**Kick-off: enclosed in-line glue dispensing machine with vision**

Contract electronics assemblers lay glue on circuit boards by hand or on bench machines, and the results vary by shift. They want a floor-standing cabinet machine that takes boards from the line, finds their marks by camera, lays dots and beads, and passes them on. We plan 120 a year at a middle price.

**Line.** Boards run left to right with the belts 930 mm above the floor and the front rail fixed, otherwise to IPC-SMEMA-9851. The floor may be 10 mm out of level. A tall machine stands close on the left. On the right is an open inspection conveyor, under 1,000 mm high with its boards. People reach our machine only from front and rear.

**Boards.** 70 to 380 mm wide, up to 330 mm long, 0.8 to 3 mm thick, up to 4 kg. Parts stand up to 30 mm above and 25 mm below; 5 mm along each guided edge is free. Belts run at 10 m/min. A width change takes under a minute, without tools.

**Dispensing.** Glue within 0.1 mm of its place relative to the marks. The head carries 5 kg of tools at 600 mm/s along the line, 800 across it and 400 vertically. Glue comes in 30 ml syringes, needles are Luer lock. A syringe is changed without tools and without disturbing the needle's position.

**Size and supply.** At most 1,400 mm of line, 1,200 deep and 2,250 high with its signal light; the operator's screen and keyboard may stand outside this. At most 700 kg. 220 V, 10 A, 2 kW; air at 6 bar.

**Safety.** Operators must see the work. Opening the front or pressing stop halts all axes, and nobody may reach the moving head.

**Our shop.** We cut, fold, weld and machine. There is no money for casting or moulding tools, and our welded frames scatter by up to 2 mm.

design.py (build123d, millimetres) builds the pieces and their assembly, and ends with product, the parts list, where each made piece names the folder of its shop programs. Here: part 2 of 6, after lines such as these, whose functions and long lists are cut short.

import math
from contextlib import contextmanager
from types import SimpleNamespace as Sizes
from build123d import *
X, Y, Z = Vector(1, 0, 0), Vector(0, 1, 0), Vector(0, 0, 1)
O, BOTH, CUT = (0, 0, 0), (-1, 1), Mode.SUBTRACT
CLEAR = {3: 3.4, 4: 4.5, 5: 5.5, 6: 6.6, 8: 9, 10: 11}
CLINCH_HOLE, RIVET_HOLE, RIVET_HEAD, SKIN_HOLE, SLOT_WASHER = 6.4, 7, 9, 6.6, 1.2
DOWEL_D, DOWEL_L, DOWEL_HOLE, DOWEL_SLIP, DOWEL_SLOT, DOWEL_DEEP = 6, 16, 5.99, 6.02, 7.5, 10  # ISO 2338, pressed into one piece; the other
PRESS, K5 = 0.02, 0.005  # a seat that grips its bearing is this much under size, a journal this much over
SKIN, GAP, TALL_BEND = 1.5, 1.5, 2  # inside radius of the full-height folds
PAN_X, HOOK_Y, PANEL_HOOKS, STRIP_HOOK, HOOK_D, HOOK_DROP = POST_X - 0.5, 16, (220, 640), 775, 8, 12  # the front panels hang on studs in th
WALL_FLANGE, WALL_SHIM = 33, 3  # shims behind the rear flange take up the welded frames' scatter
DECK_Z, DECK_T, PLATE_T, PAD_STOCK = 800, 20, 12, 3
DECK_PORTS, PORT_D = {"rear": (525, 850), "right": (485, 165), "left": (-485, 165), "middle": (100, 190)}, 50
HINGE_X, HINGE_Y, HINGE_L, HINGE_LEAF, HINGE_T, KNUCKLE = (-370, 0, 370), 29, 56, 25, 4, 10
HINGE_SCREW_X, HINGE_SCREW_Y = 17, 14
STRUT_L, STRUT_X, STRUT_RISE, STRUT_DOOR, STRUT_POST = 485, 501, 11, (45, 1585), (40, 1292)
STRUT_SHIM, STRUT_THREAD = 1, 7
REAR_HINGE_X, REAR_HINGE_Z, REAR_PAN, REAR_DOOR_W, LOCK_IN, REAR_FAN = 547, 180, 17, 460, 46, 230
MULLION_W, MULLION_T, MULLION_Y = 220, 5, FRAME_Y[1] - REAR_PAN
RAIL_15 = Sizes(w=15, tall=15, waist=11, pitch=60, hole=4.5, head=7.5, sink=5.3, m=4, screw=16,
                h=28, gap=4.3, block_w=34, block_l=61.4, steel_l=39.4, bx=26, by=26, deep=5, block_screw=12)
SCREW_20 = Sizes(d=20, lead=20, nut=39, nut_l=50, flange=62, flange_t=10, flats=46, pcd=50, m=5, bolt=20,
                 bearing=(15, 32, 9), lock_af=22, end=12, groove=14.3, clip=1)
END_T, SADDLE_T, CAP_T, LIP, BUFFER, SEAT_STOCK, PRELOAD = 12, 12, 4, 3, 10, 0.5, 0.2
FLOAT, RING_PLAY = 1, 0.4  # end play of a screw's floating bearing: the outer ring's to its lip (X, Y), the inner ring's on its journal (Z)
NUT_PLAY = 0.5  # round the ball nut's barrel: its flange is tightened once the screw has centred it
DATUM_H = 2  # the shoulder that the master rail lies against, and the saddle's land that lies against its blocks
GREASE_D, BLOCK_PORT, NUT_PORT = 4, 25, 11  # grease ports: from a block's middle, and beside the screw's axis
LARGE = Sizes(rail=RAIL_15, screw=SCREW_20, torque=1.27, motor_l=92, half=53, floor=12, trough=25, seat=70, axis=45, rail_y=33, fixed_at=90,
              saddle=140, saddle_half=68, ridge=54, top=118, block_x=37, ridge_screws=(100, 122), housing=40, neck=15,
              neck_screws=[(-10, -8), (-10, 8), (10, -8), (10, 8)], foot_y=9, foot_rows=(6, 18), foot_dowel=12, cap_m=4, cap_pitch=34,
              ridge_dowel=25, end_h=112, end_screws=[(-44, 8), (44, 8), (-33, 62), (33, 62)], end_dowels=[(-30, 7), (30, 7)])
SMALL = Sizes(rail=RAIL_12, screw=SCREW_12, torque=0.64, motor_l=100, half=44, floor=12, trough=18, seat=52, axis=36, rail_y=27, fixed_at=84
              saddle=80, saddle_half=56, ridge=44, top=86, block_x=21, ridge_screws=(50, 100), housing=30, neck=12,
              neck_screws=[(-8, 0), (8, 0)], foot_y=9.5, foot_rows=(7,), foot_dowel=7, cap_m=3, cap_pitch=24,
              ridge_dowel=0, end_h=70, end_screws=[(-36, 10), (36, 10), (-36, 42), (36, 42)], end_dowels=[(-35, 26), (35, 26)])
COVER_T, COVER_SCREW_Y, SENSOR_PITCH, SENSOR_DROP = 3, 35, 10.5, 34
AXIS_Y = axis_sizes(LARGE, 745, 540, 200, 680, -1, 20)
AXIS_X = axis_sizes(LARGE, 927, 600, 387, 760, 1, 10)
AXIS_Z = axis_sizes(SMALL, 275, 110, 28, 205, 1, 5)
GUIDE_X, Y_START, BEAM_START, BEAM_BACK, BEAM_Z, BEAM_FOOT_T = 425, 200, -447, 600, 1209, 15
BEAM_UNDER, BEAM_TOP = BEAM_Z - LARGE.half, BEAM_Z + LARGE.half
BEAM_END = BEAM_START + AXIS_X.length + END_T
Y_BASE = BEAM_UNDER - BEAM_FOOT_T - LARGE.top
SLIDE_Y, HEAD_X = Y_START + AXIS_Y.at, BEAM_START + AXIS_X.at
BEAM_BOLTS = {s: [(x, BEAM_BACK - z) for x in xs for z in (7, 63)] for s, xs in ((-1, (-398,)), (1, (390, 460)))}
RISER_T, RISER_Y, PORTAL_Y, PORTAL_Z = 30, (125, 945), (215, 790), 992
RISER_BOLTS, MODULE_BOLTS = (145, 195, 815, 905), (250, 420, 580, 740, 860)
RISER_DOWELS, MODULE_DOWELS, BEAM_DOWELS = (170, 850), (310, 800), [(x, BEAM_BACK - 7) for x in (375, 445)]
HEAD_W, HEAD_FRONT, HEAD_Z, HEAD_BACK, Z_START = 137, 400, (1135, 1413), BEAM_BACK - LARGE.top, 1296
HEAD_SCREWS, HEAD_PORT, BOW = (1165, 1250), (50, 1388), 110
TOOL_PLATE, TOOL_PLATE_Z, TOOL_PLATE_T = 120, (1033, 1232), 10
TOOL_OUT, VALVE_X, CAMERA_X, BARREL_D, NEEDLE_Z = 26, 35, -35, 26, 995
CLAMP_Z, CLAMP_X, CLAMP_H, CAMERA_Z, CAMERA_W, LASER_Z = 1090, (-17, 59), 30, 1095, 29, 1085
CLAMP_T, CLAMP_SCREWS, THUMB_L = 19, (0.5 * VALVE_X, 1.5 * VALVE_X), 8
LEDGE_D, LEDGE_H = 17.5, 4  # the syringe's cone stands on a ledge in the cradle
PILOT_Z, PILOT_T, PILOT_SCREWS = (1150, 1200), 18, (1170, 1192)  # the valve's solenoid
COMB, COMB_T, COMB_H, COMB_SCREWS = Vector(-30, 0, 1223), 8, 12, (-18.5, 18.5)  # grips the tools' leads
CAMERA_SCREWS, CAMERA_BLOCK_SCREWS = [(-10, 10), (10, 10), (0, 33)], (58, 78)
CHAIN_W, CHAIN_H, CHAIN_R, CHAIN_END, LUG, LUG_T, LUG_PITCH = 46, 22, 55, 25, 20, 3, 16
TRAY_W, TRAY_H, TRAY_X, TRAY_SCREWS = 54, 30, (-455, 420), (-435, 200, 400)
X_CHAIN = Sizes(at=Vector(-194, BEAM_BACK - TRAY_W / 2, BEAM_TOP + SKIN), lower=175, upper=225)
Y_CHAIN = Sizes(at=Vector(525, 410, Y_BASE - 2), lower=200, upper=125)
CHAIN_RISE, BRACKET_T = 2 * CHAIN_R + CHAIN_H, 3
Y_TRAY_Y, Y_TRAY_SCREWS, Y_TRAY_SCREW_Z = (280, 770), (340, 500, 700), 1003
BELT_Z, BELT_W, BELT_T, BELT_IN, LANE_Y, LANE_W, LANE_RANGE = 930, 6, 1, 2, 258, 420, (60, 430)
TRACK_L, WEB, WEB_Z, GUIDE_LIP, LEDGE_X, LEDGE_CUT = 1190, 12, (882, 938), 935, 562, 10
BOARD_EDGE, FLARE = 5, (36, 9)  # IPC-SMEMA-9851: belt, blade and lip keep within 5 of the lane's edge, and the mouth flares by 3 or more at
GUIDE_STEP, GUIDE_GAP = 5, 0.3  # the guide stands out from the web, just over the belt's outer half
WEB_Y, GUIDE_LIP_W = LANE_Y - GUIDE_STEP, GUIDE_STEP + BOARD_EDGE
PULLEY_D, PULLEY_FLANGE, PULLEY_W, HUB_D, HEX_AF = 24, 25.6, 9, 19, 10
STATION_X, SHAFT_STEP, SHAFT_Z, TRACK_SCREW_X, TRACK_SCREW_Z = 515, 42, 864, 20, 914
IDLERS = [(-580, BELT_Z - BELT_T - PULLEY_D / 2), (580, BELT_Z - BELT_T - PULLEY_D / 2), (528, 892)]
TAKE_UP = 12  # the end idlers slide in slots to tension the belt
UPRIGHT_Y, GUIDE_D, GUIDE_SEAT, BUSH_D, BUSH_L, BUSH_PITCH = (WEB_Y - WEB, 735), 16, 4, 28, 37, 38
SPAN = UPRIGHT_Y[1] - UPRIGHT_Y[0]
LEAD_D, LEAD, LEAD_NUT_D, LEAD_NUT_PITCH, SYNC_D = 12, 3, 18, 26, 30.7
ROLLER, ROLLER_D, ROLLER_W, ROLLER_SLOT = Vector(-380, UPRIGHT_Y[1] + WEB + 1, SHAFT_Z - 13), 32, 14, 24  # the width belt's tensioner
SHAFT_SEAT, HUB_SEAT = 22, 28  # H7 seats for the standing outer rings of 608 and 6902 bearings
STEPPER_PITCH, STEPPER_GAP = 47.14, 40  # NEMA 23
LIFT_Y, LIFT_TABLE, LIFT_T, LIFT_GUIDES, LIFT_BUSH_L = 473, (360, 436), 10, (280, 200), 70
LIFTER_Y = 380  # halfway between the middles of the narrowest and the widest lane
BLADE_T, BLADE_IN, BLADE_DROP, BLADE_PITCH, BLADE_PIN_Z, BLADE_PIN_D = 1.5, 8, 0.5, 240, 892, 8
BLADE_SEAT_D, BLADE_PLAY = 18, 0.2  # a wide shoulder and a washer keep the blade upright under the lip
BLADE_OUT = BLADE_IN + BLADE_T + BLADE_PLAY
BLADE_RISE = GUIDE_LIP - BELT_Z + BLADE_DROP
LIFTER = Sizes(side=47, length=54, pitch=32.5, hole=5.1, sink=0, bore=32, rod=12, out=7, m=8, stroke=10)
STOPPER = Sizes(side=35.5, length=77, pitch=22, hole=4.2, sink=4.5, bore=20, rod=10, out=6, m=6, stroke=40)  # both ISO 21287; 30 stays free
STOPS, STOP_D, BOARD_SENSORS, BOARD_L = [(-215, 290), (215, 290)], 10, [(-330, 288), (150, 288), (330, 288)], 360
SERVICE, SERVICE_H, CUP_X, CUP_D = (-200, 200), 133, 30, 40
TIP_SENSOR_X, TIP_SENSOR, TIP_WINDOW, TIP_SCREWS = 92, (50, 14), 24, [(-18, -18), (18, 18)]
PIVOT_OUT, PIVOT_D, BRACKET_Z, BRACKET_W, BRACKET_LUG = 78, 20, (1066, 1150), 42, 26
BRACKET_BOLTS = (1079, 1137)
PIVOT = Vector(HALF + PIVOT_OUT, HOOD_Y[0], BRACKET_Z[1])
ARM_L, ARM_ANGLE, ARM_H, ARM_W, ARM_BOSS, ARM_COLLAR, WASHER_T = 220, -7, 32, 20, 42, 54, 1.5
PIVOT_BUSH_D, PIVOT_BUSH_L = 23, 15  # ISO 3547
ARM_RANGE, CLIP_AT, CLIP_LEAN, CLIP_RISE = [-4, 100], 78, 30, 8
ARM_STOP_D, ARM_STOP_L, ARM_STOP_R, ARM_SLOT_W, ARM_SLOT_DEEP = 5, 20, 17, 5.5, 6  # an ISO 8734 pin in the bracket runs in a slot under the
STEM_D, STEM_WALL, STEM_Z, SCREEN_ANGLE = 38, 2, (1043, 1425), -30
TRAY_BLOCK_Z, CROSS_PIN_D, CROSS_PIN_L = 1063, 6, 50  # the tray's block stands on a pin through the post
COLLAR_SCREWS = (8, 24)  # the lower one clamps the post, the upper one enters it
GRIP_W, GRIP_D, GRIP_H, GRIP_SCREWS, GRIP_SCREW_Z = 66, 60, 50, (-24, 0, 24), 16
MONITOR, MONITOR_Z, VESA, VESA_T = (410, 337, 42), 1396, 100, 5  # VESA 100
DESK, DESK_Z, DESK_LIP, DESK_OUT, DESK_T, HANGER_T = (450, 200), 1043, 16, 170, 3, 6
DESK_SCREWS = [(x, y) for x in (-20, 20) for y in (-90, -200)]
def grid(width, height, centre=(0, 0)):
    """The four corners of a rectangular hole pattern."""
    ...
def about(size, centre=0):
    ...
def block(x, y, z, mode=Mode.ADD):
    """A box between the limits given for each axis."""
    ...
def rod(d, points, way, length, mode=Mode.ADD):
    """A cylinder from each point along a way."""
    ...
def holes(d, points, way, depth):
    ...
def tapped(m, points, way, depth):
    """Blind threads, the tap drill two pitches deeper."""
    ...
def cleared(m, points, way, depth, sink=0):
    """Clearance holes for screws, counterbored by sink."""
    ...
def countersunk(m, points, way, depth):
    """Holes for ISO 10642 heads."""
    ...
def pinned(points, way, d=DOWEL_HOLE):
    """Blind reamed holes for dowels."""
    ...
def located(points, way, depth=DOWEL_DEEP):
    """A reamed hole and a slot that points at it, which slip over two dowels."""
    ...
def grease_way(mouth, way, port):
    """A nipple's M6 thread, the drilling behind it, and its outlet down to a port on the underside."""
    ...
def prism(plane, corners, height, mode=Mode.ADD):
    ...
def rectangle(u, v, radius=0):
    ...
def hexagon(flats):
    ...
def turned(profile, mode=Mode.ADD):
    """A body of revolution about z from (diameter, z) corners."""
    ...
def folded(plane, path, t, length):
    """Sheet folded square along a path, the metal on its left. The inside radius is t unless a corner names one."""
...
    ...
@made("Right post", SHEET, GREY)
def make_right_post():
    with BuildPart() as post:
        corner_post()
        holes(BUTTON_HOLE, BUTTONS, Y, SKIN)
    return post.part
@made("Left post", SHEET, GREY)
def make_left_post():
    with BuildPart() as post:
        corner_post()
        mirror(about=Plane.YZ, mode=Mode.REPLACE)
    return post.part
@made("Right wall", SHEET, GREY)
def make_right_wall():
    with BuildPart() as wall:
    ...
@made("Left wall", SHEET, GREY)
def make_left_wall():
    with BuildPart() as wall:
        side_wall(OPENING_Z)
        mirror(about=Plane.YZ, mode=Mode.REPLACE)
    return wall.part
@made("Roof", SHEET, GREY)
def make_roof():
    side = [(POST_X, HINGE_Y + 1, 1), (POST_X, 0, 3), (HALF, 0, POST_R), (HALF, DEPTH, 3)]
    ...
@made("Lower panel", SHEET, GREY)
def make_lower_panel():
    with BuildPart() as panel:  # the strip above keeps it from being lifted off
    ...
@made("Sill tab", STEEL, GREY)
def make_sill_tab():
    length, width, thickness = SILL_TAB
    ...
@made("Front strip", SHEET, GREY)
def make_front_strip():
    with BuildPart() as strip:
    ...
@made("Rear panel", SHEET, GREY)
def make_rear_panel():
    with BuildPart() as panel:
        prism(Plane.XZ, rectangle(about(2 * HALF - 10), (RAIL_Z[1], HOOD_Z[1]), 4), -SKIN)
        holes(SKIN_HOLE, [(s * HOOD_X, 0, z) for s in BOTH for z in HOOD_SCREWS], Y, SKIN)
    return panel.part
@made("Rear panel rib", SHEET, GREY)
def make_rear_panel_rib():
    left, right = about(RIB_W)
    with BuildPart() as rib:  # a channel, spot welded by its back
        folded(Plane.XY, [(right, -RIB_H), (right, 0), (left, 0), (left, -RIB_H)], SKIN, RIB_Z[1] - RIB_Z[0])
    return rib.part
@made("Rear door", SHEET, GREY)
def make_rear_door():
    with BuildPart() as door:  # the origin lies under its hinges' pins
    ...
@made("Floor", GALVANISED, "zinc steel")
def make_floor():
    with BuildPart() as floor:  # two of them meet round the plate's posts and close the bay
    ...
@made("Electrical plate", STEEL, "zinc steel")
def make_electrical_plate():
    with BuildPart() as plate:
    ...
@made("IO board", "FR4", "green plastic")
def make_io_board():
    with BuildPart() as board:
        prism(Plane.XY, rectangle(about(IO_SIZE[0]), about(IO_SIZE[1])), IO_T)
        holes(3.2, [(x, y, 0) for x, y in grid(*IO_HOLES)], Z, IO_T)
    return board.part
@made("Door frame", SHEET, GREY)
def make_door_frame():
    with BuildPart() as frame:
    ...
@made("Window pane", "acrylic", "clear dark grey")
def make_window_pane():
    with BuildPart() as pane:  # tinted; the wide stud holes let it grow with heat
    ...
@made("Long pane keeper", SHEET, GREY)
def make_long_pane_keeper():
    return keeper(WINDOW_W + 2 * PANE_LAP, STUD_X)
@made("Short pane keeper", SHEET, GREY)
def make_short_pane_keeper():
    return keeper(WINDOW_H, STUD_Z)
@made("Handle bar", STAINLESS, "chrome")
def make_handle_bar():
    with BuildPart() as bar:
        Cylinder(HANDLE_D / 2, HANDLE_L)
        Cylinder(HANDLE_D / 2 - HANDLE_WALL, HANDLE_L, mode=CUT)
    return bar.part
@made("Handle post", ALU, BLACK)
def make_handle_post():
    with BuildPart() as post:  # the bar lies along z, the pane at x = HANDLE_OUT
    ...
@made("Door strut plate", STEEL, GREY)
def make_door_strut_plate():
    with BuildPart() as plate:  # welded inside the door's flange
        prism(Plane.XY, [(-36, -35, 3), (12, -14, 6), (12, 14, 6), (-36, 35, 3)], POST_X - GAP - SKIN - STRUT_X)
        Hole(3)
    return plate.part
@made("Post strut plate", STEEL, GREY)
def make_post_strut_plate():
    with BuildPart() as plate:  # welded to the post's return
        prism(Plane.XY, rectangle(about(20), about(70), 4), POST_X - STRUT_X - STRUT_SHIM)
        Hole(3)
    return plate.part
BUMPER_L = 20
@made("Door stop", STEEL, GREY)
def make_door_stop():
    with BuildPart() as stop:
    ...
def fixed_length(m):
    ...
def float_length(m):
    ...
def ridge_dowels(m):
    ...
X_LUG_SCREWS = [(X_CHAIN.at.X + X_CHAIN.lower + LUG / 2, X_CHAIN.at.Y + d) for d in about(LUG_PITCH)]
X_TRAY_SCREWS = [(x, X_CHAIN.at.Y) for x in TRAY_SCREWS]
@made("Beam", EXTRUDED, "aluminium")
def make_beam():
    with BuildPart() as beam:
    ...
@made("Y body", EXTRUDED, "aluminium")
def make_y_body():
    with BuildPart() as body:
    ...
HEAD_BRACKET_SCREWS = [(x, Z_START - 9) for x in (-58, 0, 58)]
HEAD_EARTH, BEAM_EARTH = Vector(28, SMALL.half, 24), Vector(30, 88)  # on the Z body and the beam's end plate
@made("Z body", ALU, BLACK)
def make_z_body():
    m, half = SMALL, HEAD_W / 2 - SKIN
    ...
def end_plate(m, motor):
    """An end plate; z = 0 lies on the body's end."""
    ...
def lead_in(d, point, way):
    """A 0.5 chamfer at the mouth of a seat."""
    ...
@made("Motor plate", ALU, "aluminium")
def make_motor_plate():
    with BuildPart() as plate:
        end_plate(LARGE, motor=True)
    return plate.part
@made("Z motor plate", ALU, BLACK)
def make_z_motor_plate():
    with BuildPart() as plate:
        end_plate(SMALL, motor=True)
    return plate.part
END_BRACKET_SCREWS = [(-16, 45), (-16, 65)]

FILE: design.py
@made("End plate", ALU, "aluminium")
def make_end_plate():
    with BuildPart() as plate:
        end_plate(LARGE, motor=False)
        holes(4, [(x, y, 0) for x, y in END_BRACKET_SCREWS], Z, END_T)
        holes(5, [BEAM_EARTH], Z, END_T)
    return plate.part


def bearing_block(m, length):
    """A block that stands on a dowel in the trough's floor; the screw lies along z, and z = 0 faces the nut."""
    half = m.trough - 0.5
    block(about(2 * half), (m.floor - m.axis, half), (0, length))
    tapped(m.screw.m, [(s * m.foot_y, m.floor - m.axis, z) for z in m.foot_rows for s in BOTH], Y, m.screw.m + 6)
    pinned([(0, m.floor - m.axis, m.foot_dowel)], Y, DOWEL_SLIP)


def fixed_housing(m):
    outer, length = m.screw.bearing[1], fixed_length(m)
    with BuildPart() as housing:
        bearing_block(m, length)
        holes(outer - 5, [O], Z, length)
        holes(outer, [O], Z, LIP)  # seat of the buffer
        holes(outer, [(0, 0, 2 * LIP)], Z, length)  # H7 seat of the angular-contact pair
        lead_in(outer, (0, 0, length), -Z)
        tapped(m.cap_m, [(x, y, length) for x, y in grid(m.cap_pitch, m.cap_pitch)], -Z, 7)
    return housing.part


def floating_seat(m):
    """H7 where the outer ring floats; the upright Z screw floats in the inner ring instead."""
    return m.screw.bearing[1] - PRESS / 2 * (m is SMALL)


def ring_play(m):
    """Room on each side of the floating bearing's inner ring, to the screw's shoulder and to its circlip."""
    return RING_PLAY * (m is SMALL)


def floating_bearing_at(a):
    return a.float_at + 2 * LIP + FLOAT * (a.m is LARGE)


def floating_housing(m):
    with BuildPart() as housing:
        bearing_block(m, float_length(m))
        holes(m.screw.bearing[1] - 5, [O], Z, float_length(m))
        holes(floating_seat(m), [O], Z, LIP)  # seat of the buffer; the lip behind it keeps a blow off the bearing
        holes(floating_seat(m), [(0, 0, 2 * LIP)], Z, float_length(m))
        lead_in(floating_seat(m), O, Z)
        lead_in(floating_seat(m), (0, 0, float_length(m)), -Z)
    return housing.part


def bearing_cap(m):
    with BuildPart() as cap:
        prism(Plane.XY, rectangle(about(2 * m.trough - 2), about(2 * m.trough - 2), 3), CAP_T)
        holes(m.screw.bearing[1] - 5, [O], Z, CAP_T)
        cleared(m.cap_m, [(x, y, 0) for x, y in grid(m.cap_pitch, m.cap_pitch)], Z, CAP_T)
    return cap.part


def nut_housing(m):
    half, low, shoulder, top = m.trough - 1, m.floor + 3 - m.axis, m.seat + 2 - m.axis, saddle_z(m) - DATUM_H - m.axis
    side = [(half, low), (half, shoulder - 6), (m.neck, shoulder, 8), (m.neck, top)]
    with BuildPart() as housing:  # the nut's flange seats on z = 0
        prism(Plane.XY, side + [(-c[0], *c[1:]) for c in side[::-1]], m.housing)
        holes(m.screw.nut + NUT_PLAY, [O], Z, m.housing)
        lead_in(m.screw.nut + NUT_PLAY, O, Z)
        tapped(m.screw.m, [(x, y, 0) for x, y in nut_holes(m.screw)], Z, 2 * m.screw.m + 1.5)
        tapped(m.screw.m, [(y, top, m.housing / 2 + x) for x, y in m.neck_screws], -Y, m.screw.m + 6)
        if m is LARGE:
            holes(GREASE_D, [(NUT_PORT, top, m.housing / 2)], -Y, top)  # from the saddle to the nut's grease hole
    return housing.part


# The X and Y saddles feed their four blocks and the nut from nipples outside the cover: mouth, way in and port
GREASE_X = about(2 * (LARGE.block_x + BLOCK_PORT))
SADDLE_GREASE = [((x, s * LARGE.saddle_half, SADDLE_T / 2), Y * -s, (x, s * LARGE.rail_y, 0)) for x in GREASE_X for s in BOTH]
SADDLE_GREASE.append(((0, LARGE.saddle_half, SADDLE_T / 2), -Y, (0, NUT_PORT, -DATUM_H)))


def neck_sink(m):
    return m.screw.m + 0.5 + DATUM_H


def saddle(m):
    top, land = m.top - saddle_z(m), m.rail_y - m.rail.block_w / 2
    side = [(m.saddle_half, 0), (m.saddle_half, top), (m.ridge, top), (m.ridge, SADDLE_T)]
    with BuildPart() as plate:  # its two ridges reach round the cover
        prism(Plane.YZ.offset(-m.saddle / 2), side + [(-y, z) for y, z in side[::-1]], m.saddle)
        block(about(m.saddle), (-land, land - 0.5), (-DATUM_H, 0))
        cleared(m.rail.m, [(x, y, SADDLE_T) for x, y in block_holes(m, about(2 * m.rail_y))], -Z, SADDLE_T, sink=SADDLE_T - block_grip(m.rail))
        cleared(m.screw.m, [(x, y, SADDLE_T) for x, y in m.neck_screws], -Z, SADDLE_T + DATUM_H, sink=neck_sink(m))
        pinned([(x, y, top) for x, y in ridge_dowels(m)], -Z)
        if m is LARGE:
            cleared(5, [(x, y, 0) for x, y in grid(*m.ridge_screws)], Z, top, sink=5.5)
            for way in SADDLE_GREASE:
                grease_way(*way)
        else:
            tapped(5, [(x, y, top) for x, y in grid(*m.ridge_screws)], -Z, 13)
    return plate.part


@made("Fixed bearing housing", ALU, "aluminium")
def make_fixed_bearing_housing():
    return fixed_housing(LARGE)


@made("Z fixed bearing housing", ALU, "aluminium")
def make_z_fixed_bearing_housing():
    return fixed_housing(SMALL)


@made("Floating bearing housing", ALU, "aluminium")
def make_floating_bearing_housing():
    return floating_housing(LARGE)


@made("Z floating bearing housing", ALU, "aluminium")
def make_z_floating_bearing_housing():
    return floating_housing(SMALL)


@made("Bearing cap", STEEL, "zinc steel")
def make_bearing_cap():
    return bearing_cap(LARGE)


@made("Z bearing cap", STEEL, "zinc steel")
def make_z_bearing_cap():
    return bearing_cap(SMALL)


@made("Nut housing", ALU, "aluminium")
def make_nut_housing():
    return nut_housing(LARGE)


@made("Z nut housing", ALU, "aluminium")
def make_z_nut_housing():
    return nut_housing(SMALL)


@made("Saddle", ALU, "aluminium")
def make_saddle():
    return saddle(LARGE)


@made("Z saddle", ALU, BLACK)
def make_z_saddle():
    return saddle(SMALL)


def cover_screws(a):
    return grid(a.length + END_T, 2 * COVER_SCREW_Y, (a.length / 2, 0))


def axis_cover(a):
    with BuildPart() as cover:
        prism(Plane.XY, rectangle((-END_T, a.length + END_T), about(2 * LARGE.half - 2), 2), COVER_T)
        cleared(4, [(x, y, 0) for x, y in cover_screws(a)], Z, COVER_T)
    return cover.part


@made("X cover", ALU_SHEET, "aluminium")
def make_x_cover():
    return axis_cover(AXIS_X)


@made("Y cover", ALU_SHEET, "aluminium")
def make_y_cover():
    return axis_cover(AXIS_Y)


# ---------------------------------------------------------------- risers, beam feet and chain supports

def portal(top):
    """A riser that bridges the conveyor; its origin lies on the deck under the guide, at the cabinet's front."""
    arch = PORTAL_Z - DECK_Z
    prism(Plane.YZ.offset(-RISER_T / 2), [(RISER_Y[0], 0), (PORTAL_Y[0], 0), (PORTAL_Y[0], arch, 25), (PORTAL_Y[1], arch, 25), (PORTAL_Y[1], 0),
                                         (RISER_Y[1], 0), (RISER_Y[1], top), (RISER_Y[0], top, 20)], RISER_T)
    tapped(8, [(0, y, 0) for y in RISER_BOLTS], Z, 17)
    located([(0, y, 0) for y in RISER_DOWELS], Z)


@made("Drive riser", ALU, "aluminium")
def make_drive_riser():
    top = Y_BASE - DECK_Z
    with BuildPart() as riser:
        portal(top)
        prism(Plane.YZ.offset(-RISER_T / 2), rectangle(about(60, MODULE_BOLTS[-1]), (45, PORTAL_Z - DECK_Z), 15), RISER_T, CUT)  # the way to the last screw
        cleared(6, [(0, y, top) for y in MODULE_BOLTS], -Z, Y_BASE - PORTAL_Z)
        pinned([(0, y, top) for y in MODULE_DOWELS], -Z)
        tapped(5, [(RISER_T / 2, y, Y_TRAY_SCREW_Z - DECK_Z) for y in Y_TRAY_SCREWS], -X, 10)
    return riser.part


@made("Follower riser", ALU, "aluminium")
def make_follower_riser():
    top = Y_BASE + LARGE.seat - DECK_Z
    with BuildPart() as riser:
        portal(top)
        tapped(4, [(0, Y_START + AXIS_Y.middle + y, top) for y in rail_holes(RAIL_15, AXIS_Y.rail_l)], -Z, 7.5)
    return riser.part


@made("Drive foot", ALU, "aluminium")
def make_drive_foot():
    with BuildPart() as foot:  # between the Y saddle and the beam
        prism(Plane.XY, rectangle(about(134), about(LARGE.saddle), 3), BEAM_FOOT_T)
        holes(5, [(x, y, 0) for y, x in grid(*LARGE.ridge_screws)], Z, BEAM_FOOT_T)
        cleared(6, [(x - GUIDE_X, y - SLIDE_Y, 0) for x, y in BEAM_BOLTS[1]], Z, BEAM_FOOT_T, sink=BEAM_FOOT_T - 9)
        located([(x - GUIDE_X, y - SLIDE_Y, 0) for x, y in BEAM_DOWELS], Z, BEAM_FOOT_T)
        located([(x, y, 0) for y, x in ridge_dowels(LARGE)], Z, BEAM_FOOT_T)
    return foot.part


FOLLOWER_H, FOLLOWER_X = BEAM_UNDER - Y_BASE - saddle_z(LARGE), (-20, 34)
FOLLOWER_GREASE = [((FOLLOWER_X[0], y, SADDLE_T / 2), X, (0, y, 0)) for y in GREASE_X]


@made("Follower foot", ALU, "aluminium")
def make_follower_foot():
    with BuildPart() as foot:  # between the follower's two blocks and the beam
        prism(Plane.XY, rectangle(FOLLOWER_X, about(LARGE.saddle + 4), 3), FOLLOWER_H)
        cleared(4, [(x, y, FOLLOWER_H) for y, x in block_holes(LARGE, [0])], -Z, FOLLOWER_H, sink=FOLLOWER_H - 25.5)
        cleared(6, [(x + GUIDE_X, y - SLIDE_Y, 0) for x, y in BEAM_BOLTS[-1]], Z, FOLLOWER_H, sink=FOLLOWER_H - 29)
        for way in FOLLOWER_GREASE:
            grease_way(*way)
    return foot.part


@made("X chain tray", SHEET, WHITE)
def make_x_chain_tray():
    half = TRAY_W / 2
    with BuildPart() as tray:
        folded(Plane.YZ.offset(TRAY_X[0]), [(-half, TRAY_H), (-half, 0), (half, 0), (half, TRAY_H)], SKIN, TRAY_X[1] - TRAY_X[0])
        cleared(4, [(x, y - X_CHAIN.at.Y, 0) for x, y in X_TRAY_SCREWS + X_LUG_SCREWS], Z, SKIN)
    return tray.part


@made("Y chain tray", SHEET, WHITE)
def make_y_chain_tray():
    middle = Y_CHAIN.at.X - GUIDE_X - RISER_T / 2
    with BuildPart() as tray:  # x = 0 lies on the riser, z = 0 is its floor
        folded(Plane.XZ.offset(-Y_TRAY_Y[1]), [(middle + 28, 25), (middle + 28, 0), (0, 0), (0, -28)], 2, Y_TRAY_Y[1] - Y_TRAY_Y[0])
        cleared(4, [(middle + d, Y_CHAIN.at.Y + Y_CHAIN.lower + LUG / 2, 0) for d in about(LUG_PITCH)], -Z, 2)
        holes(SKIN_HOLE, [(0, y, Y_TRAY_SCREW_Z - Y_CHAIN.at.Z) for y in Y_TRAY_SCREWS], X, 2)
    return tray.part


@made("Y chain bracket", STEEL, "black paint")
def make_y_chain_bracket():
    middle, level, lug = Y_CHAIN.at.X - BEAM_END, Y_CHAIN.at.Z + CHAIN_RISE, Y_CHAIN.at.Y + Y_CHAIN.upper + LUG / 2
    with BuildPart() as bracket:  # x = 0 lies on the beam's end plate, z = 0 on the chain's lug
        folded(Plane.XZ.offset(-20), [(0, 50), (0, 0), (middle + CHAIN_W / 2, 0)], BRACKET_T, 40)
        cleared(4, [(middle + d, 0, 0) for d in about(LUG_PITCH)], Z, BRACKET_T)
        cleared(4, [(0, BEAM_BACK - w - lug, BEAM_Z + v - level) for v, w in END_BRACKET_SCREWS], X, BRACKET_T)
    return bracket.part


@made("X chain bracket", ALU_SHEET, "aluminium")
def make_x_chain_bracket():
    level = X_CHAIN.at.Z + CHAIN_RISE + BRACKET_T - Z_START
    with BuildPart() as bracket:  # it also closes the back of the head
        folded(Plane.YZ.offset(-66), [(BEAM_BACK - HEAD_BACK, level), (0, level, 4), (0, -17)], BRACKET_T, 132)
        cleared(4, [(x, 0, z - Z_START) for x, z in HEAD_BRACKET_SCREWS], Y, BRACKET_T)
        cleared(4, [(X_CHAIN.at.X + X_CHAIN.upper + LUG / 2 - HEAD_X, X_CHAIN.at.Y - HEAD_BACK + d, level) for d in about(LUG_PITCH)], -Z, BRACKET_T)
        prism(Plane.XZ, rectangle((22, 80), (level - 70, level - 14), 6), -BRACKET_T, CUT)  # the cables' way into the head
    return bracket.part


# ---------------------------------------------------------------- head; x = 0 is its middle

@made("Head cover", ALU_SHEET, WHITE)
def make_head_cover():
    half, deep, tall = HEAD_W / 2, HEAD_BACK - HEAD_FRONT, HEAD_Z[1] - HEAD_Z[0]
    slot_top = Z_START - AXIS_Z.at - AXIS_Z.range[0] + SMALL.saddle / 2 + 6 - HEAD_Z[0]
    with BuildPart() as cover:
        folded(Plane.XY, [(-half, deep), (-half, 0), (half, 0), (half, deep)], SKIN, tall - 2 * SKIN)
        folded(Plane.YZ.offset(2 * SKIN - half), [(deep, tall), (0, tall), (0, 0)], SKIN, HEAD_W - 4 * SKIN)
        for s in BOTH:  # slots for the saddle's ridges
            prism(Plane.XZ, rectangle(about(15, s * SMALL.ridge_screws[1] / 2), (-10, slot_top), 3), -SKIN, CUT)
        holes(25, [(HEAD_PORT[0], 0, HEAD_PORT[1] - HEAD_Z[0])], Y, SKIN)
        cleared(4, [(-half, deep - SMALL.floor / 2, z - HEAD_Z[0]) for z in HEAD_SCREWS], X, HEAD_W)
    return cover.part


TOOL_PLATE_SCREWS = grid(*SMALL.ridge_screws[::-1], (0, Z_START - AXIS_Z.at))
TOOL_PLATE_DOWELS = [(x, Z_START - AXIS_Z.at) for x in about(SMALL.ridge_screws[1])]


@made("Tool plate", ALU, BLACK)
def make_tool_plate():
    low = TOOL_PLATE_Z[0]
    with BuildPart() as plate:  # y is up from its lower edge, z = 0 is its face
        prism(Plane.XY, rectangle(about(TOOL_PLATE), (0, TOOL_PLATE_Z[1] - low), 4), -TOOL_PLATE_T)
        cleared(5, [(x, z - low, 0) for x, z in TOOL_PLATE_SCREWS], -Z, TOOL_PLATE_T, sink=5.5)
        located([(x, z - low, 0) for x, z in TOOL_PLATE_DOWELS], -Z, TOOL_PLATE_T)
        holes(4, [(x, CLAMP_Z - low, 0) for x in (0, VALVE_X)], -Z, TOOL_PLATE_T)
        holes(4, [(CAMERA_X, CAMERA_Z + z - low, 0) for z in CAMERA_BLOCK_SCREWS], -Z, TOOL_PLATE_T)
        holes(3, [(VALVE_X, z - low, 0) for z in PILOT_SCREWS] + [(COMB.X + x, COMB.Z - low, 0) for x in COMB_SCREWS], -Z, TOOL_PLATE_T)
        tapped(3, [(-TOOL_PLATE / 2, z - low, -TOOL_PLATE_T / 2) for z in about(37, LASER_Z)], X, 6)
    return plate.part


def barrel_seats(y, syringe):
    """Half seats for syringe and valve; the two halves of the clamp stand 1 apart."""
    block(CLAMP_X, y, about(CLAMP_H))
    for x, d in ((0, syringe), (VALVE_X, BARREL_D)):
        holes(d, [(x, -TOOL_OUT, -CLAMP_H / 2)], Z, CLAMP_H)


@made("Valve cradle", ALU, BLACK)
def make_valve_cradle():
    with BuildPart() as cradle:
        barrel_seats((0.5 - TOOL_OUT, 0), LEDGE_D)
        holes(BARREL_D, [(0, -TOOL_OUT, CLAMP_H / 2)], -Z, CLAMP_H - LEDGE_H)
        cleared(4, [(x, -TOOL_OUT, 0) for x in (0, VALVE_X)], Y, TOOL_OUT, sink=TOOL_OUT - 8)
        tapped(4, [(x, 0.5 - TOOL_OUT, 0) for x in CLAMP_SCREWS], Y, 9)
    return cradle.part


@made("Valve clamp", ALU, BLACK)
def make_valve_clamp():
    with BuildPart() as clamp:  # it squeezes the valve alone: the syringe is changed by a thumb screw, and the needle stays where it is
        barrel_seats((-TOOL_OUT - CLAMP_T, -TOOL_OUT - 0.5), BARREL_D + 1)
        holes(4, [(0, -TOOL_OUT - CLAMP_T, 0)], Y, CLAMP_T)
        cleared(4, [(x, -TOOL_OUT - CLAMP_T, 0) for x in CLAMP_SCREWS], Y, CLAMP_T)
    return clamp.part


CAMERA_BLOCK_T = TOOL_OUT - CAMERA_W / 2


@made("Camera block", ALU, BLACK)
def make_camera_block():
    with BuildPart() as mount:  # y is up from the camera's lens face, z = 0 lies on the tool plate
        prism(Plane.XY, rectangle(about(30), (0, 90), 3), CAMERA_BLOCK_T)
        cleared(3, [(x, y, 0) for x, y in CAMERA_SCREWS], Z, CAMERA_BLOCK_T, sink=4.5)
        with BuildSketch():  # slots, to set the focus
            with Locations(*[(0, y) for y in CAMERA_BLOCK_SCREWS]):
                SlotOverall(12.5, CLEAR[4], rotation=90)
        extrude(amount=CAMERA_BLOCK_T, mode=CUT)
    return mount.part


# ---------------------------------------------------------------- conveyor

def track_section():
    """Web, belt ledge, edge guide and the lip that the board is clamped against: from the web toward the lane, and up from the belt."""
    low, top, lip, ledge = WEB_Z[0] - BELT_Z, WEB_Z[1] - BELT_Z, GUIDE_LIP - BELT_Z, -BELT_T - 0.1
    return [(-WEB, low, 1), (0, low, 1), (0, ledge - 4), (BELT_IN + BELT_W, ledge - 4, 0.5), (BELT_IN + BELT_W, ledge, 0.5), (BELT_IN - 0.5, ledge),
            (BELT_IN - 0.5, GUIDE_GAP), (GUIDE_STEP, GUIDE_GAP), (GUIDE_STEP, lip), (GUIDE_LIP_W, lip, 0.5), (GUIDE_LIP_W, top, 0.5), (-WEB, top, 1)]


TRACK_SCREWS = [s * STATION_X + d for s in BOTH for d in about(2 * TRACK_SCREW_X)]


@made("Conveyor rail", EXTRUDED, "aluminium")
def make_conveyor_rail():
    with BuildPart() as rail:
        prism(Plane.YZ.offset(-TRACK_L / 2), track_section(), TRACK_L)
        with BuildSketch(Plane.XZ):  # the ledge ends short of the idlers
            with Locations(*[(x, GUIDE_GAP - LEDGE_CUT / 2) for x in about(TRACK_L)]):
                SlotCenterToCenter(TRACK_L - 2 * LEDGE_X, LEDGE_CUT)
        extrude(amount=-GUIDE_LIP_W, mode=CUT)
        for s, end in zip(BOTH, about(TRACK_L)):  # guide and lip lead the board in
            prism(Plane.XY, [(end, GUIDE_LIP_W - FLARE[1]), (end, GUIDE_LIP_W), (end - s * FLARE[0], GUIDE_LIP_W)], WEB_Z[1] - BELT_Z, CUT)
        with BuildSketch(Plane.XZ):
            with Locations(*[(x, z - BELT_Z) for x, z in IDLERS[:2]]):
                SlotCenterToCenter(TAKE_UP, CLEAR[5])
        extrude(amount=WEB, mode=CUT)
        holes(5, [(s * IDLERS[2][0], 0, IDLERS[2][1] - BELT_Z) for s in BOTH], -Y, WEB)
        holes(5, [(x, 0, TRACK_SCREW_Z - BELT_Z) for x in TRACK_SCREWS], -Y, WEB)
        holes(5, [(x, 0, BLADE_PIN_Z - BELT_Z) for x in about(BLADE_PITCH)], -Y, WEB)
    return rail.part


@made("Upright", ALU, "aluminium")
def make_upright():
    low, top = DECK_Z - SHAFT_Z, TRACK_SCREW_Z + 10 - SHAFT_Z
    with BuildPart() as upright:  # y is up from the shafts, z = 0 faces the lane
        prism(Plane.XY, [(-72, low), (72, low), (72, 34, 4), (34, top, 4), (-34, top, 4), (-72, 34, 4)], -WEB)
        holes(GUIDE_D, [O], -Z, GUIDE_SEAT)
        lead_in(GUIDE_D, O, -Z)
        cleared(6, [O], -Z, WEB)
        for x in about(2 * SHAFT_STEP):
            holes(SHAFT_SEAT, [(x, 0, 0)], -Z, 7)
            holes(17, [(x, 0, 0)], -Z, WEB)
            lead_in(SHAFT_SEAT, (x, 0, 0), -Z)
            holes(5, [(u, v, 0) for u, v in grid(STEPPER_PITCH, STEPPER_PITCH, (x, 0))], -Z, WEB)
        holes(SKIN_HOLE, [(x, TRACK_SCREW_Z - SHAFT_Z, 0) for x in about(2 * TRACK_SCREW_X)], -Z, WEB)
        tapped(6, [(x, low, -WEB / 2) for x in about(50)], Y, 12)
    return upright.part


HUB_KEEPER = Vector(SHAFT_STEP - 17, -13)  # a washer here laps the bearing's outer ring


@made("Rail carrier", ALU, "aluminium")
def make_rail_carrier():
    top = TRACK_SCREW_Z + 10 - SHAFT_Z
    with BuildPart() as carrier:  # y is up from the shafts, z = 0 lies on the rear rail
        prism(Plane.XY, [(-64, -22, 4), (64, -22, 4), (64, 30, 4), (34, top, 4), (-34, top, 4), (-64, 30, 4)], -WEB)
        holes(BUSH_D, [O], -Z, WEB)
        lead_in(BUSH_D, (0, 0, -WEB), Z)
        holes(LEAD_NUT_D + 0.5, [(-SHAFT_STEP, 0, 0)], -Z, WEB)
        holes(4, [(x, 0, 0) for x in about(BUSH_PITCH)] + [(-SHAFT_STEP, y, 0) for y in about(LEAD_NUT_PITCH)], -Z, WEB)
        holes(HUB_SEAT, [(SHAFT_STEP, 0, 0)], -Z, 7)
        holes(24, [(SHAFT_STEP, 0, 0)], -Z, WEB)
        lead_in(HUB_SEAT, (SHAFT_STEP, 0, 0), -Z)
        holes(6, [HUB_KEEPER], -Z, WEB)
        holes(SKIN_HOLE, [(x, TRACK_SCREW_Z - SHAFT_Z, 0) for x in about(2 * TRACK_SCREW_X)], -Z, WEB)
    return carrier.part


PULLEY_RIM = [(PULLEY_FLANGE, 0), (PULLEY_FLANGE, 1), (PULLEY_D, 1), (PULLEY_D, PULLEY_W - 1), (PULLEY_FLANGE, PULLEY_W - 1), (PULLEY_FLANGE, PULLEY_W)]
IDLER_SEAT, IDLER_BORE, IDLER_SHOULDER = 16 - PRESS / 2, 13, 1  # seat of a 625 bearing
HEX_BORE, HUB_L, JOURNAL_D, JOURNAL_L = HEX_AF + 0.15, WEB + 0.5, 15 + K5, 7  # journal of a 6902 bearing
CLIP_GROOVE = (-HUB_L - JOURNAL_L - 1.1, -HUB_L - JOURNAL_L)  # DIN 471


@made("Idler pulley", ALU, "aluminium")
def make_idler_pulley():
    with BuildPart() as pulley:
        turned([(IDLER_BORE, 0), *PULLEY_RIM, (IDLER_SEAT + 1, PULLEY_W), (IDLER_SEAT, PULLEY_W - 0.5), (IDLER_SEAT, IDLER_SHOULDER), (IDLER_BORE, IDLER_SHOULDER)])
    return pulley.part


@made("Drive pulley", ALU, "aluminium")
def make_drive_pulley():
    end, (low, high) = CLIP_GROOVE[1] - 3, CLIP_GROOVE
    with BuildPart() as pulley:
        turned([(0, end), (JOURNAL_D - 1, end), (JOURNAL_D, end + 0.5), (JOURNAL_D, low), (SCREW_20.groove, low), (SCREW_20.groove, high), (JOURNAL_D, high),
                (JOURNAL_D, -HUB_L), (HUB_D, -HUB_L), (HUB_D, 0), *PULLEY_RIM, (0, PULLEY_W)])
        prism(Plane.XY.offset(end), hexagon(HEX_BORE), PULLEY_W - end, CUT)
        holes(4, [(0, HUB_D / 2, -HUB_L / 2)], -Y, HUB_D / 2)
    return pulley.part


SHAFT_END, SHAFT_NOSE, SHAFT_TAIL, END_PLAY = 8, 30, 10, 0.5
SHAFT_FIT = SHAFT_END + K5  # journals of 608 bearings


@made("Hexagon shaft", "steel C45", "blackened steel")
def make_hexagon_shaft():
    with BuildPart() as shaft:
        turned([(0, -SHAFT_NOSE), (SHAFT_FIT - 1, -SHAFT_NOSE), (SHAFT_FIT, 0.5 - SHAFT_NOSE), (SHAFT_FIT, SPAN + SHAFT_TAIL - 0.5),
                (SHAFT_FIT - 1, SPAN + SHAFT_TAIL), (0, SPAN + SHAFT_TAIL)])
        prism(Plane.XY, hexagon(HEX_AF), SPAN - END_PLAY)
    return shaft.part


@made("Lift table", ALU, "aluminium")
def make_lift_table():
    with BuildPart() as table:
        prism(Plane.XY, rectangle(about(LIFT_TABLE[0]), about(LIFT_TABLE[1]), 8), LIFT_T)
        cleared(6, [(x, y, LIFT_T) for x, y in grid(*LIFT_GUIDES)], -Z, LIFT_T, sink=6)
        cleared(8, [(0, LIFTER_Y - LIFT_Y, LIFT_T)], -Z, LIFT_T, sink=5)
        holes(24, [Vector(BOARD_SENSORS[1]) - Y * LIFT_Y], Z, LIFT_T)  # the middle sensor looks through here
    return table.part


TABLE_Z = DECK_Z + LIFTER.length + LIFTER.out
PIN_M, PIN_THREAD, PIN_RELIEF, PIN_NECK = 6, 10, 2, 4.5
STOP_L = BELT_Z + 3 - STOPPER.stroke - DECK_Z - STOPPER.length - STOPPER.out
BLADE_GAP = LIFTER.stroke - BLADE_RISE + 0.1  # over the lowered table; without a board the blades stay just short of the lips


@made("Clamp blade", STAINLESS, "stainless steel")
def make_clamp_blade():
    low, top = TABLE_Z + LIFT_T + BLADE_GAP - BLADE_PIN_Z, BELT_Z - BLADE_DROP - BLADE_PIN_Z
    with BuildPart() as blade:  # it hangs on its rail, clear of the table, which lifts it under the board's edge
        prism(Plane.XY, rectangle(about(LIFT_TABLE[0]), (low, top), 3), BLADE_T)
        with BuildSketch():
            with Locations(*[(x, -BLADE_RISE / 2 - 0.3) for x in about(BLADE_PITCH)]):
                SlotCenterToCenter(BLADE_RISE, BLADE_PIN_D + 0.6, rotation=90)
        extrude(amount=BLADE_T, mode=CUT)
    return blade.part


BLADE_BORE = 5.2

@made("Blade spacer", "brass C360", "brass")
def make_blade_spacer():
    with BuildPart() as spacer:  # the blade slides on its neck; the washer is screwed tight on the neck's end
        turned([(BLADE_BORE, 0), (BLADE_SEAT_D, 0), (BLADE_SEAT_D, BLADE_IN), (BLADE_PIN_D, BLADE_IN), (BLADE_PIN_D, BLADE_OUT), (BLADE_BORE, BLADE_OUT)])
    return spacer.part


@made("Stop pin", "stainless steel 303", "stainless steel")
def make_stop_pin():
    with BuildPart() as pin:  # a stud with its relief under a plain shank
        turned([(0, -PIN_THREAD), (PIN_M - 1.4, -PIN_THREAD), (PIN_M, 0.7 - PIN_THREAD), (PIN_M, -PIN_RELIEF), (PIN_NECK, -PIN_RELIEF), (PIN_NECK, 0),
                (STOP_D, 0), (STOP_D, STOP_L - 1), (STOP_D - 2, STOP_L), (0, STOP_L)])
    return pin.part


@made("Service bracket", STAINLESS, "stainless steel")
def make_service_bracket():
    with BuildPart() as bracket:  # carries the purge cup, the wiper's cup and the needle tip sensor
        folded(Plane.YZ.offset(-60), [(-68, 0), (-35, 0), (-35, SERVICE_H - BRACKET_T), (30, SERVICE_H - BRACKET_T)], BRACKET_T, 185)
        holes(TIP_WINDOW, [(TIP_SENSOR_X, 0, SERVICE_H)], -Z, BRACKET_T)
        cleared(4, [(TIP_SENSOR_X + x, y, SERVICE_H) for x, y in TIP_SCREWS], -Z, BRACKET_T)
        holes(CUP_D + 0.5, [(s * CUP_X, 0, SERVICE_H) for s in BOTH], -Z, BRACKET_T)
        cleared(4, [(x - SERVICE[0], y - SERVICE[1], 0) for x, y in DECK_M4["service"]], Z, BRACKET_T)
    return bracket.part


@made("Tensioner bracket", STEEL, "zinc steel")
def make_tensioner_bracket():
    level = ROLLER.Z - DECK_Z
    with BuildPart() as bracket:  # y = 0 is the face that the roller stands on
        folded(Plane.YZ.offset(-18), [(-32, 0), (0, 0), (0, level + ROLLER_SLOT)], BRACKET_T, 36)
        with BuildSketch(Plane.XZ):
            with Locations((0, level)):
                SlotCenterToCenter(ROLLER_SLOT, CLEAR[5], rotation=90)
        extrude(amount=BRACKET_T, mode=CUT)
        cleared(4, [(x - ROLLER.X, y - ROLLER.Y, 0) for x, y in DECK_M4["tensioner"]], Z, BRACKET_T)
    return bracket.part


CUP_RIM, CUP_DEEP, CUP_WALL = 46, 25, 3


@made("Cup", "acetal (POM)", "white plastic")
def make_cup():
    bore = CUP_D - 2 * CUP_WALL
    with BuildPart() as cup:
        turned([(0, -CUP_DEEP), (CUP_D - 2, -CUP_DEEP), (CUP_D, 1 - CUP_DEEP), (CUP_D, 0), (CUP_RIM, 0), (CUP_RIM, CUP_WALL), (bore, CUP_WALL),
                (bore, CUP_WALL - CUP_DEEP), (0, CUP_WALL - CUP_DEEP)])
    return cup.part


# ---------------------------------------------------------------- monitor arm

ARM_STOP_HOLE = ARM_STOP_D - PRESS


@made("Arm bracket", ALU, "dark grey paint")
def make_arm_bracket():
    tall = BRACKET_Z[1] - BRACKET_Z[0]
    with BuildPart() as bracket:  # a clevis; the origin is the pivot, at its top
        prism(Plane.XZ.offset(-BRACKET_W / 2), [(-PIVOT_OUT, 0), (-PIVOT_OUT, -tall), (24, -tall, 3), (24, BRACKET_LUG - tall, 3), (-30, BRACKET_LUG - tall, 10),
                                               (-30, -BRACKET_LUG, 10), (24, -BRACKET_LUG, 3), (24, 0, 3)], BRACKET_W)
        holes(PIVOT_D, [O], -Z, tall)
        holes(ARM_STOP_HOLE, [(-ARM_STOP_R, 0, 0)], -Z, ARM_STOP_L - 3)
        tapped(8, [(-PIVOT_OUT, 0, z - BRACKET_Z[1]) for z in BRACKET_BOLTS], X, 16)
        holes(6, [(24, 0, z - BRACKET_Z[1]) for z in BRACKET_BOLTS], -X, 24)
    return bracket.part


PIN_Z, PIVOT_FIT, PIVOT_THREAD = (BRACKET_Z[0] - BRACKET_Z[1], ARM_H + WASHER_T), PIVOT_D - 0.04, 16


@made("Pivot pin", "stainless steel 303", "stainless steel")
def make_pivot_pin():
    d, (low, top) = PIVOT_FIT, PIN_Z
    with BuildPart() as part:
        turned([(0, low), (d - 1, low), (d, low + 0.5), (d, top - 0.5), (d - 1, top), (0, top)])
        tapped(8, [(0, 0, top)], -Z, PIVOT_THREAD)
    return part.part


@made("Monitor arm", ALU, WHITE)
def make_monitor_arm():
    with BuildPart() as arm:
        with BuildSketch() as plan:
            Circle(ARM_BOSS / 2)
            Rectangle(ARM_L, ARM_W, align=(Align.MIN, Align.CENTER))
            with Locations((ARM_L, 0)):
                Circle(ARM_COLLAR / 2)
            fillet(plan.vertices().filter_by(lambda v: abs(abs(v.Y) - ARM_W / 2) < 0.01), 10)
        extrude(amount=ARM_H)
        for x, d in ((0, PIVOT_BUSH_D), (ARM_L, STEM_D + 0.2)):
            holes(d, [(x, 0, 0)], Z, ARM_H)
            lead_in(d, (x, 0, 0), Z)
            lead_in(d, (x, 0, ARM_H), -Z)
        holes(6, [(ARM_L, ARM_COLLAR / 2, z) for z in COLLAR_SCREWS], -Y, ARM_COLLAR / 2)
        play = math.degrees((ARM_SLOT_W - ARM_STOP_D) / 2 / ARM_STOP_R)
        with BuildSketch():
            with BuildLine(mode=Mode.PRIVATE):
                swing = CenterArc(O, ARM_STOP_R, 180 - ARM_ANGLE - ARM_RANGE[1] + play, ARM_RANGE[1] - ARM_RANGE[0] - 2 * play)
            SlotArc(swing, ARM_SLOT_W)
        extrude(amount=ARM_SLOT_DEEP, dir=Z, mode=CUT)
    return arm.part


@made("Monitor post", STAINLESS, "chrome")
def make_monitor_post():
    with BuildPart() as post:
        turned(rectangle((STEM_D - 2 * STEM_WALL, STEM_D), (0, STEM_Z[1] - STEM_Z[0])))
        holes(CROSS_PIN_D, [(0, STEM_D / 2, TRAY_BLOCK_Z - CROSS_PIN_D / 2 - STEM_Z[0])], -Y, STEM_D)
        holes(6.2, [(0, STEM_D / 2, PIVOT.Z + WASHER_T + COLLAR_SCREWS[1] - STEM_Z[0])], -Y, STEM_D / 2)
    return post.part


@made("Post block", ALU, "aluminium")
def make_post_block():
    with BuildPart() as grip:  # slides on the post; a knob's screw locks it
        prism(Plane.XY.offset(-GRIP_H / 2), rectangle(about(GRIP_W), about(GRIP_D), 4), GRIP_H)
        holes(STEM_D + 0.2, [(0, 0, -GRIP_H / 2)], Z, GRIP_H)
        for s in BOTH:
            lead_in(STEM_D + 0.2, (0, 0, s * GRIP_H / 2), Z * -s)
        holes(8, [(-GRIP_W / 2, 0, 0)], X, GRIP_W / 2)
        tapped(5, [(x, -GRIP_D / 2, GRIP_SCREW_Z) for x in GRIP_SCREWS if x], Y, 10)
        holes(5, [(0, -GRIP_D / 2, GRIP_SCREW_Z)], Y, GRIP_D / 2)
    return grip.part


@made("Monitor plate", STEEL, "black paint")
def make_monitor_plate():
    with BuildPart() as plate:  # VESA 100
        prism(Plane.XY, rectangle(about(VESA + 20), about(VESA + 20), 8), VESA_T)
        cleared(4, [(x, y, 0) for x, y in grid(VESA, VESA)], Z, VESA_T)
        countersunk(5, [(x, GRIP_SCREW_Z, VESA_T) for x in GRIP_SCREWS], -Z, VESA_T)
    return plate.part


@made("Tray hanger", STEEL, WHITE)
def make_tray_hanger():
    top = TRAY_BLOCK_Z + GRIP_H - DESK_Z
    with BuildPart() as hanger:  # the origin lies on the post's axis, under the tray
        folded(Plane.YZ.offset(-GRIP_W / 2), [(-220, -HANGER_T), (-GRIP_D / 2, -HANGER_T), (-GRIP_D / 2, top)], HANGER_T, GRIP_W)
        cleared(5, [(x, -GRIP_D / 2, top - GRIP_H / 2 + GRIP_SCREW_Z) for x in GRIP_SCREWS], -Y, HANGER_T)
        holes(4, [(x, y, 0) for x, y in DESK_SCREWS], -Z, HANGER_T)
    return hanger.part


@made("Keyboard tray", ALU_SHEET, WHITE)
def make_keyboard_tray():
    x, y, bend = about(DESK[0]), about(DESK[1]), 2 * DESK_T
    with BuildPart() as tray:
        folded(Plane.YZ.offset(x[0] + bend), [(y[0], DESK_LIP), (y[0], 0), (y[1], 0), (y[1], DESK_LIP)], DESK_T, DESK[0] - 2 * bend)
        folded(Plane.XZ.offset(y[0] + bend), [(x[0], DESK_LIP), (x[0], 0), (x[1], 0), (x[1], DESK_LIP)], DESK_T, DESK[1] - 2 * bend)
        cleared(4, [(u, v + DESK_OUT, 0) for u, v in DESK_SCREWS], Z, DESK_T)
    return tray.part


# ---------------------------------------------------------------- standard parts

HEADS = {"ISO4762": {3: (5.5, 3, 2.5), 4: (7, 4, 3), 5: (8.5, 5, 4), 6: (10, 6, 5), 8: (13, 8, 6), 10: (16, 10, 8)},
         "ISO7380": {3: (5.7, 1.65, 2), 4: (7.6, 2.2, 2.5), 5: (9.5, 2.75, 3), 6: (10.5, 3.3, 4), 8: (14, 4.4, 5)},
         "ISO10642": {4: (8.96, 2.48, 2.5), 5: (11.2, 3.1, 3)},
         "ISO4026": {4: (4, 2, 2), 6: (6, 3, 3)},
         "DIN7984": {5: (8.5, 3.5, 3)}}
CAP, BUTTON, FLUSH, GRUB, LOW = HEADS
SCREW_NAMES = {CAP: "Cap screw", BUTTON: "Button screw", FLUSH: "Countersunk screw", GRUB: "Set screw", LOW: "Low cap screw"}
NUTS = {4: (7, 5), 5: (8, 6.2), 16: (24, 14.8)}
PIECES.update({"Nut M4": {"bought": "ISO10511 M4"}, "Nut M5": {"bought": "ISO7040 M5"}, "Nut M16": {"bought": "ISO4032 M16"}})
PIECES["Clinch nut"] = {"bought": "CLINCH M5"}
PIECES["Blade screw, thread lock"] = {"bought": f"{BUTTON} M5x20"}
PIECES["Dowel"] = {"bought": f"ISO2338 {DOWEL_D}x{DOWEL_L}"}
bought("Arm stop pin", f"hardened dowel pin {ARM_STOP_D} m6 x {ARM_STOP_L}, steel, ISO 8734", "hardened steel, 60 HRC", "ground steel", 3.1)


def make_screw(kind, m, length):
    head, tall, key = HEADS[kind][m]
    tip = min(0.12 * m, 0.6)
    cap = [(m, 0), (head, 0), (head, 0.9 * tall), (0.9 * head, tall)]
    top = {CAP: cap, LOW: cap,
           BUTTON: [(m, 0), (head, 0), (head, 0.15 * tall), (0.9 * head, 0.4 * tall), (0.45 * head, tall)],
           FLUSH: [(m, -tall), (head, 0)],
           GRUB: [(m, 0)]}[kind]
    with BuildPart() as screw:
        turned([(0, -length), (m - 2 * tip, -length), (m, tip - length), *top, (0, top[-1][1])])
        prism(Plane.XY.offset(top[-1][1]), hexagon(key), -0.55 * tall, CUT)
    return screw.part


def hex_ring(bore, flats, height):
    with BuildPart() as part:
        prism(Plane.XY, hexagon(flats), height)
        Hole(bore / 2)
    return part.part


def ring(bore, outside, length):
    with BuildPart() as part:
        turned(rectangle((bore, outside), (0, length)))
    return part.part


def make_nut(m):
    return hex_ring(m, *NUTS[m])


def make_dowel(d=DOWEL_D, length=DOWEL_L):
    with BuildPart() as dowel:
        rod(d, [O], Z, length)
        chamfer(dowel.edges().filter_by(GeomType.CIRCLE), 0.1 * d)
    return dowel.part


@bought("Grease nipple", "flush grease nipple DIN 3405, M6", "zinc steel", "zinc steel", 1.5, threads=threads(True, 6, [O], -Z, 5.5))
def make_grease_nipple():
    with BuildPart() as nipple:
        prism(Plane.XY, hexagon(7), 3)
        rod(6, [O], -Z, 5.5)
        turned([(0, 3), (5.5, 3), (2, 1.5), (0, 1.5)], CUT)
    return nipple.part


def make_clinch_nut():
    with BuildPart() as nut:
        turned([(5, -0.9), (CLINCH_HOLE, -0.9), (CLINCH_HOLE, 0), (8.7, 0), (8.7, 2), (5, 2)])
    return nut.part


BEARINGS = {"7002": (15, 32, 9), "6002": (15, 32, 9), "708": (8, 22, 7), "608": (8, 22, 7), "625": (5, 16, 5), "6902": (15, 28, 7)}
for number, (bore, outside, width) in BEARINGS.items():
    for part_name, share in (("inner", 0.3), ("outer", 0.7)):
        PIECES[f"Bearing {number} {part_name}"] = {"bought": f"BEARING {number}"} if number[0] == "6" else {
            "bought": f"angular contact ball bearing {number}, {bore} x {outside} x {width}, universally matched, light preload", "material": "bearing steel", "finish": "ground steel",
            "grams": round(share * (outside ** 2 - bore ** 2) * width / 240)}


def make_bearing(number, inner):
    bore, outside, width = BEARINGS[number]
    race = round(bore + 0.32 * (outside - bore), 1)
    return ring(bore, race, width) if inner else ring(race + 0.2, outside, width)


@bought("Rivet nut", "blind rivet nut M5, countersunk head, sheet 1.5 to 4, steel", "zinc steel", "zinc steel", 1.8, threads=threads(False, 5, [(0, 0, -4.5)], -Z, 5.5))
def make_rivet_nut():
    with BuildPart() as nut:
        turned([(5, -10), (RIVET_HOLE, -10), (RIVET_HOLE, -1), (RIVET_HEAD, 0), (5.6, 0), (5.6, -4.5), (5, -4.5)])
    return nut.part


@bought("Weld stud", "short-cycle weld stud M4 x 15 with large flange 9, steel 4.8, copper plated", "steel", "copper", 1.9, threads=threads(True, 4, [(0, 0, 1.5)], Z, 13.5))
def make_weld_stud():
    with BuildPart() as stud:
        turned([(0, 0), (9, 0), (9, 1), (4, 1), (4, 15), (0, 15)])
    return stud.part


@bought("Large washer", "large washer ISO 7093, 6.4 x 18 x 1.6", "steel", "zinc steel", 2.8)
def make_large_washer():
    return ring(6.4, 18, 1.6)


@bought("Slot washer", "large washer ISO 7093, 5.3 x 15 x 1.2", "steel", "zinc steel", 1.4)
def make_slot_washer():
    return ring(5.3, 15, SLOT_WASHER)


@bought("Levelling foot", "levelling foot M16 x 100, steel base 80 with rubber pad, 1000 kg", "steel", "blackened steel", 480, threads=threads(True, 16, [(0, 0, 36)], Z, 84))
def make_levelling_foot():
    with BuildPart() as foot:
        turned([(0, 0), (80, 0), (80, 9), (68, 15), (30, 24), (16, 24), (16, 119), (14, 120), (0, 120)])
        prism(Plane.XY.offset(24), hexagon(19), 12)
    return foot.part


def grommet(hole, bore, wall):
    with BuildPart() as part:
        turned([(bore, 2), (hole + 5, 2), (hole + 5, 0), (hole, 0), (hole, -wall), (hole + 1.2, -wall), (hole - 1, -wall - 2), (bore, -wall - 2)])
    return part.part


@bought("Deck grommet", "rubber grommet for a 50 hole in 20 plate", "rubber", "black rubber", 14)
def make_deck_grommet():
    return grommet(PORT_D, PORT_D - 4, DECK_T)


@bought("Wall grommet", "rubber grommet for a 25 hole in 1.5 sheet", "rubber", "black rubber", 2)
def make_wall_grommet():
    return grommet(25, 21, SKIN)


@bought("Mullion grommet", "rubber grommet for a 25 hole in 5 plate", "rubber", "black rubber", 3)
def make_mullion_grommet():
    return grommet(25, 21, MULLION_T)


@bought("Wall shim", "self-adhesive shims 8 x 24 x 0.5, none to twelve as the gap needs", "stainless steel", "stainless steel", 9)
def make_wall_shim():
    return ring(8, 24, WALL_SHIM)


@bought("Hook stud", "flat head shoulder screw M5, shoulder 8 x 3, head 14", "steel", "zinc steel", 5, threads=threads(True, 5, [O], -Z, 6))
def make_hook_stud():
    with BuildPart() as stud:
        turned([(0, -6), (4, -6), (5, -5.5), (5, 0), (HOOK_D, 0), (HOOK_D, 3), (12, 3), (14, 4), (14, 6), (0, 6)])
        prism(Plane.XY.offset(6), hexagon(3), -2.5, CUT)
    return stud.part


# ---------------------------------------------------------------- bought: hinges, gas springs, locks

HINGE = "cabinet hinge 56 x 50, die-cast zinc, four M5 countersunk screws, 25 kg a pair"
KNUCKLE_MID = 24


def hinge_leaf(side):
    block(about(HINGE_L), (0, side * HINGE_LEAF), (0, HINGE_T))
    rod(KNUCKLE, [(-HINGE_L / 2, 0, KNUCKLE / 2)], X, HINGE_L)
    countersunk(5, [(s * HINGE_SCREW_X, side * HINGE_SCREW_Y, HINGE_T) for s in BOTH], -Z, HINGE_T)


@bought("Hinge fixed leaf", HINGE, "zinc", "chrome", 45)
def make_hinge_fixed_leaf():
    with BuildPart() as leaf:
        hinge_leaf(1)
        block(about(KNUCKLE_MID + 0.2), about(KNUCKLE + 1), (0, KNUCKLE), CUT)
        rod(5, [(-HINGE_L / 2, 0, KNUCKLE / 2)], X, HINGE_L)
    return leaf.part


@bought("Hinge moving leaf", HINGE, "zinc", "chrome", 36)
def make_hinge_moving_leaf():
    with BuildPart() as leaf:
        hinge_leaf(-1)
        for s in BOTH:
            block((s * KNUCKLE_MID / 2, s * HINGE_L / 2), about(KNUCKLE + 1), (0, KNUCKLE), CUT)
        holes(5.1, [(-HINGE_L / 2, 0, KNUCKLE / 2)], X, HINGE_L)
    return leaf.part


GAS_SPRING = "gas spring 8/18, stroke 200, length 485, 150 N, ball sockets"
STRUT_GUIDE, STRUT_BALL = 250, 10


def ball_socket():
    rod(16, [(0, 0, -3)], Z, 10)
    rod(10, [(6, 0, 0)], X, 14)
    Sphere(STRUT_BALL / 2 + 0.05, mode=CUT)


@bought("Gas spring tube", GAS_SPRING, STEEL, "black paint", 150)
def make_gas_spring_tube():
    with BuildPart() as tube:
        ball_socket()
        rod(18, [(20, 0, 0)], X, 242)
        holes(14, [(26, 0, 0)], X, STRUT_GUIDE - 26)
        holes(8.1, [(STRUT_GUIDE, 0, 0)], X, 12)
    return tube.part


@bought("Gas spring rod", GAS_SPRING, "steel C35", "chrome", 107)
def make_gas_spring_rod():
    with BuildPart() as part:
        ball_socket()
        rod(8, [(20, 0, 0)], X, STRUT_L - STRUT_GUIDE - 20)
        rod(13.9, [(STRUT_L - STRUT_GUIDE, 0, 0)], X, 6)
    return part.part


@bought("Gas spring stud", GAS_SPRING, "zinc steel", "zinc steel", 8, threads=threads(True, 6, [O], -Z, STRUT_THREAD))
def make_gas_spring_stud():
    with BuildPart() as stud:
        prism(Plane.XY, hexagon(8), 4)
        rod(5.4, [O], Z, STRUT_RISE)
        rod(6, [O], -Z, STRUT_THREAD)
        with Locations((0, 0, STRUT_RISE)):
            Sphere(STRUT_BALL / 2)
    return stud.part


@bought("Stud washer", "ribbed lock washer 6.4 x 10 x 1", "spring steel", "blackened steel", 0.4)
def make_stud_washer():
    return ring(6.4, 10, STRUT_SHIM)


@bought("Door buffer", "rubber buffer 15 x 20 with M4 stud", "rubber", "black rubber", 6, threads=threads(True, 4, [O], -Z, 6))
def make_door_buffer():
    with BuildPart() as part:
        turned([(0, -6), (4, -6), (4, 0), (15, 0), (15, BUMPER_L), (0, BUMPER_L)])
    return part.part


CAM_LOCK, CAM_DEEP = "quarter-turn cam lock 19 x 20, cam 35, slotted for a screwdriver", REAR_PAN + MULLION_T + 1
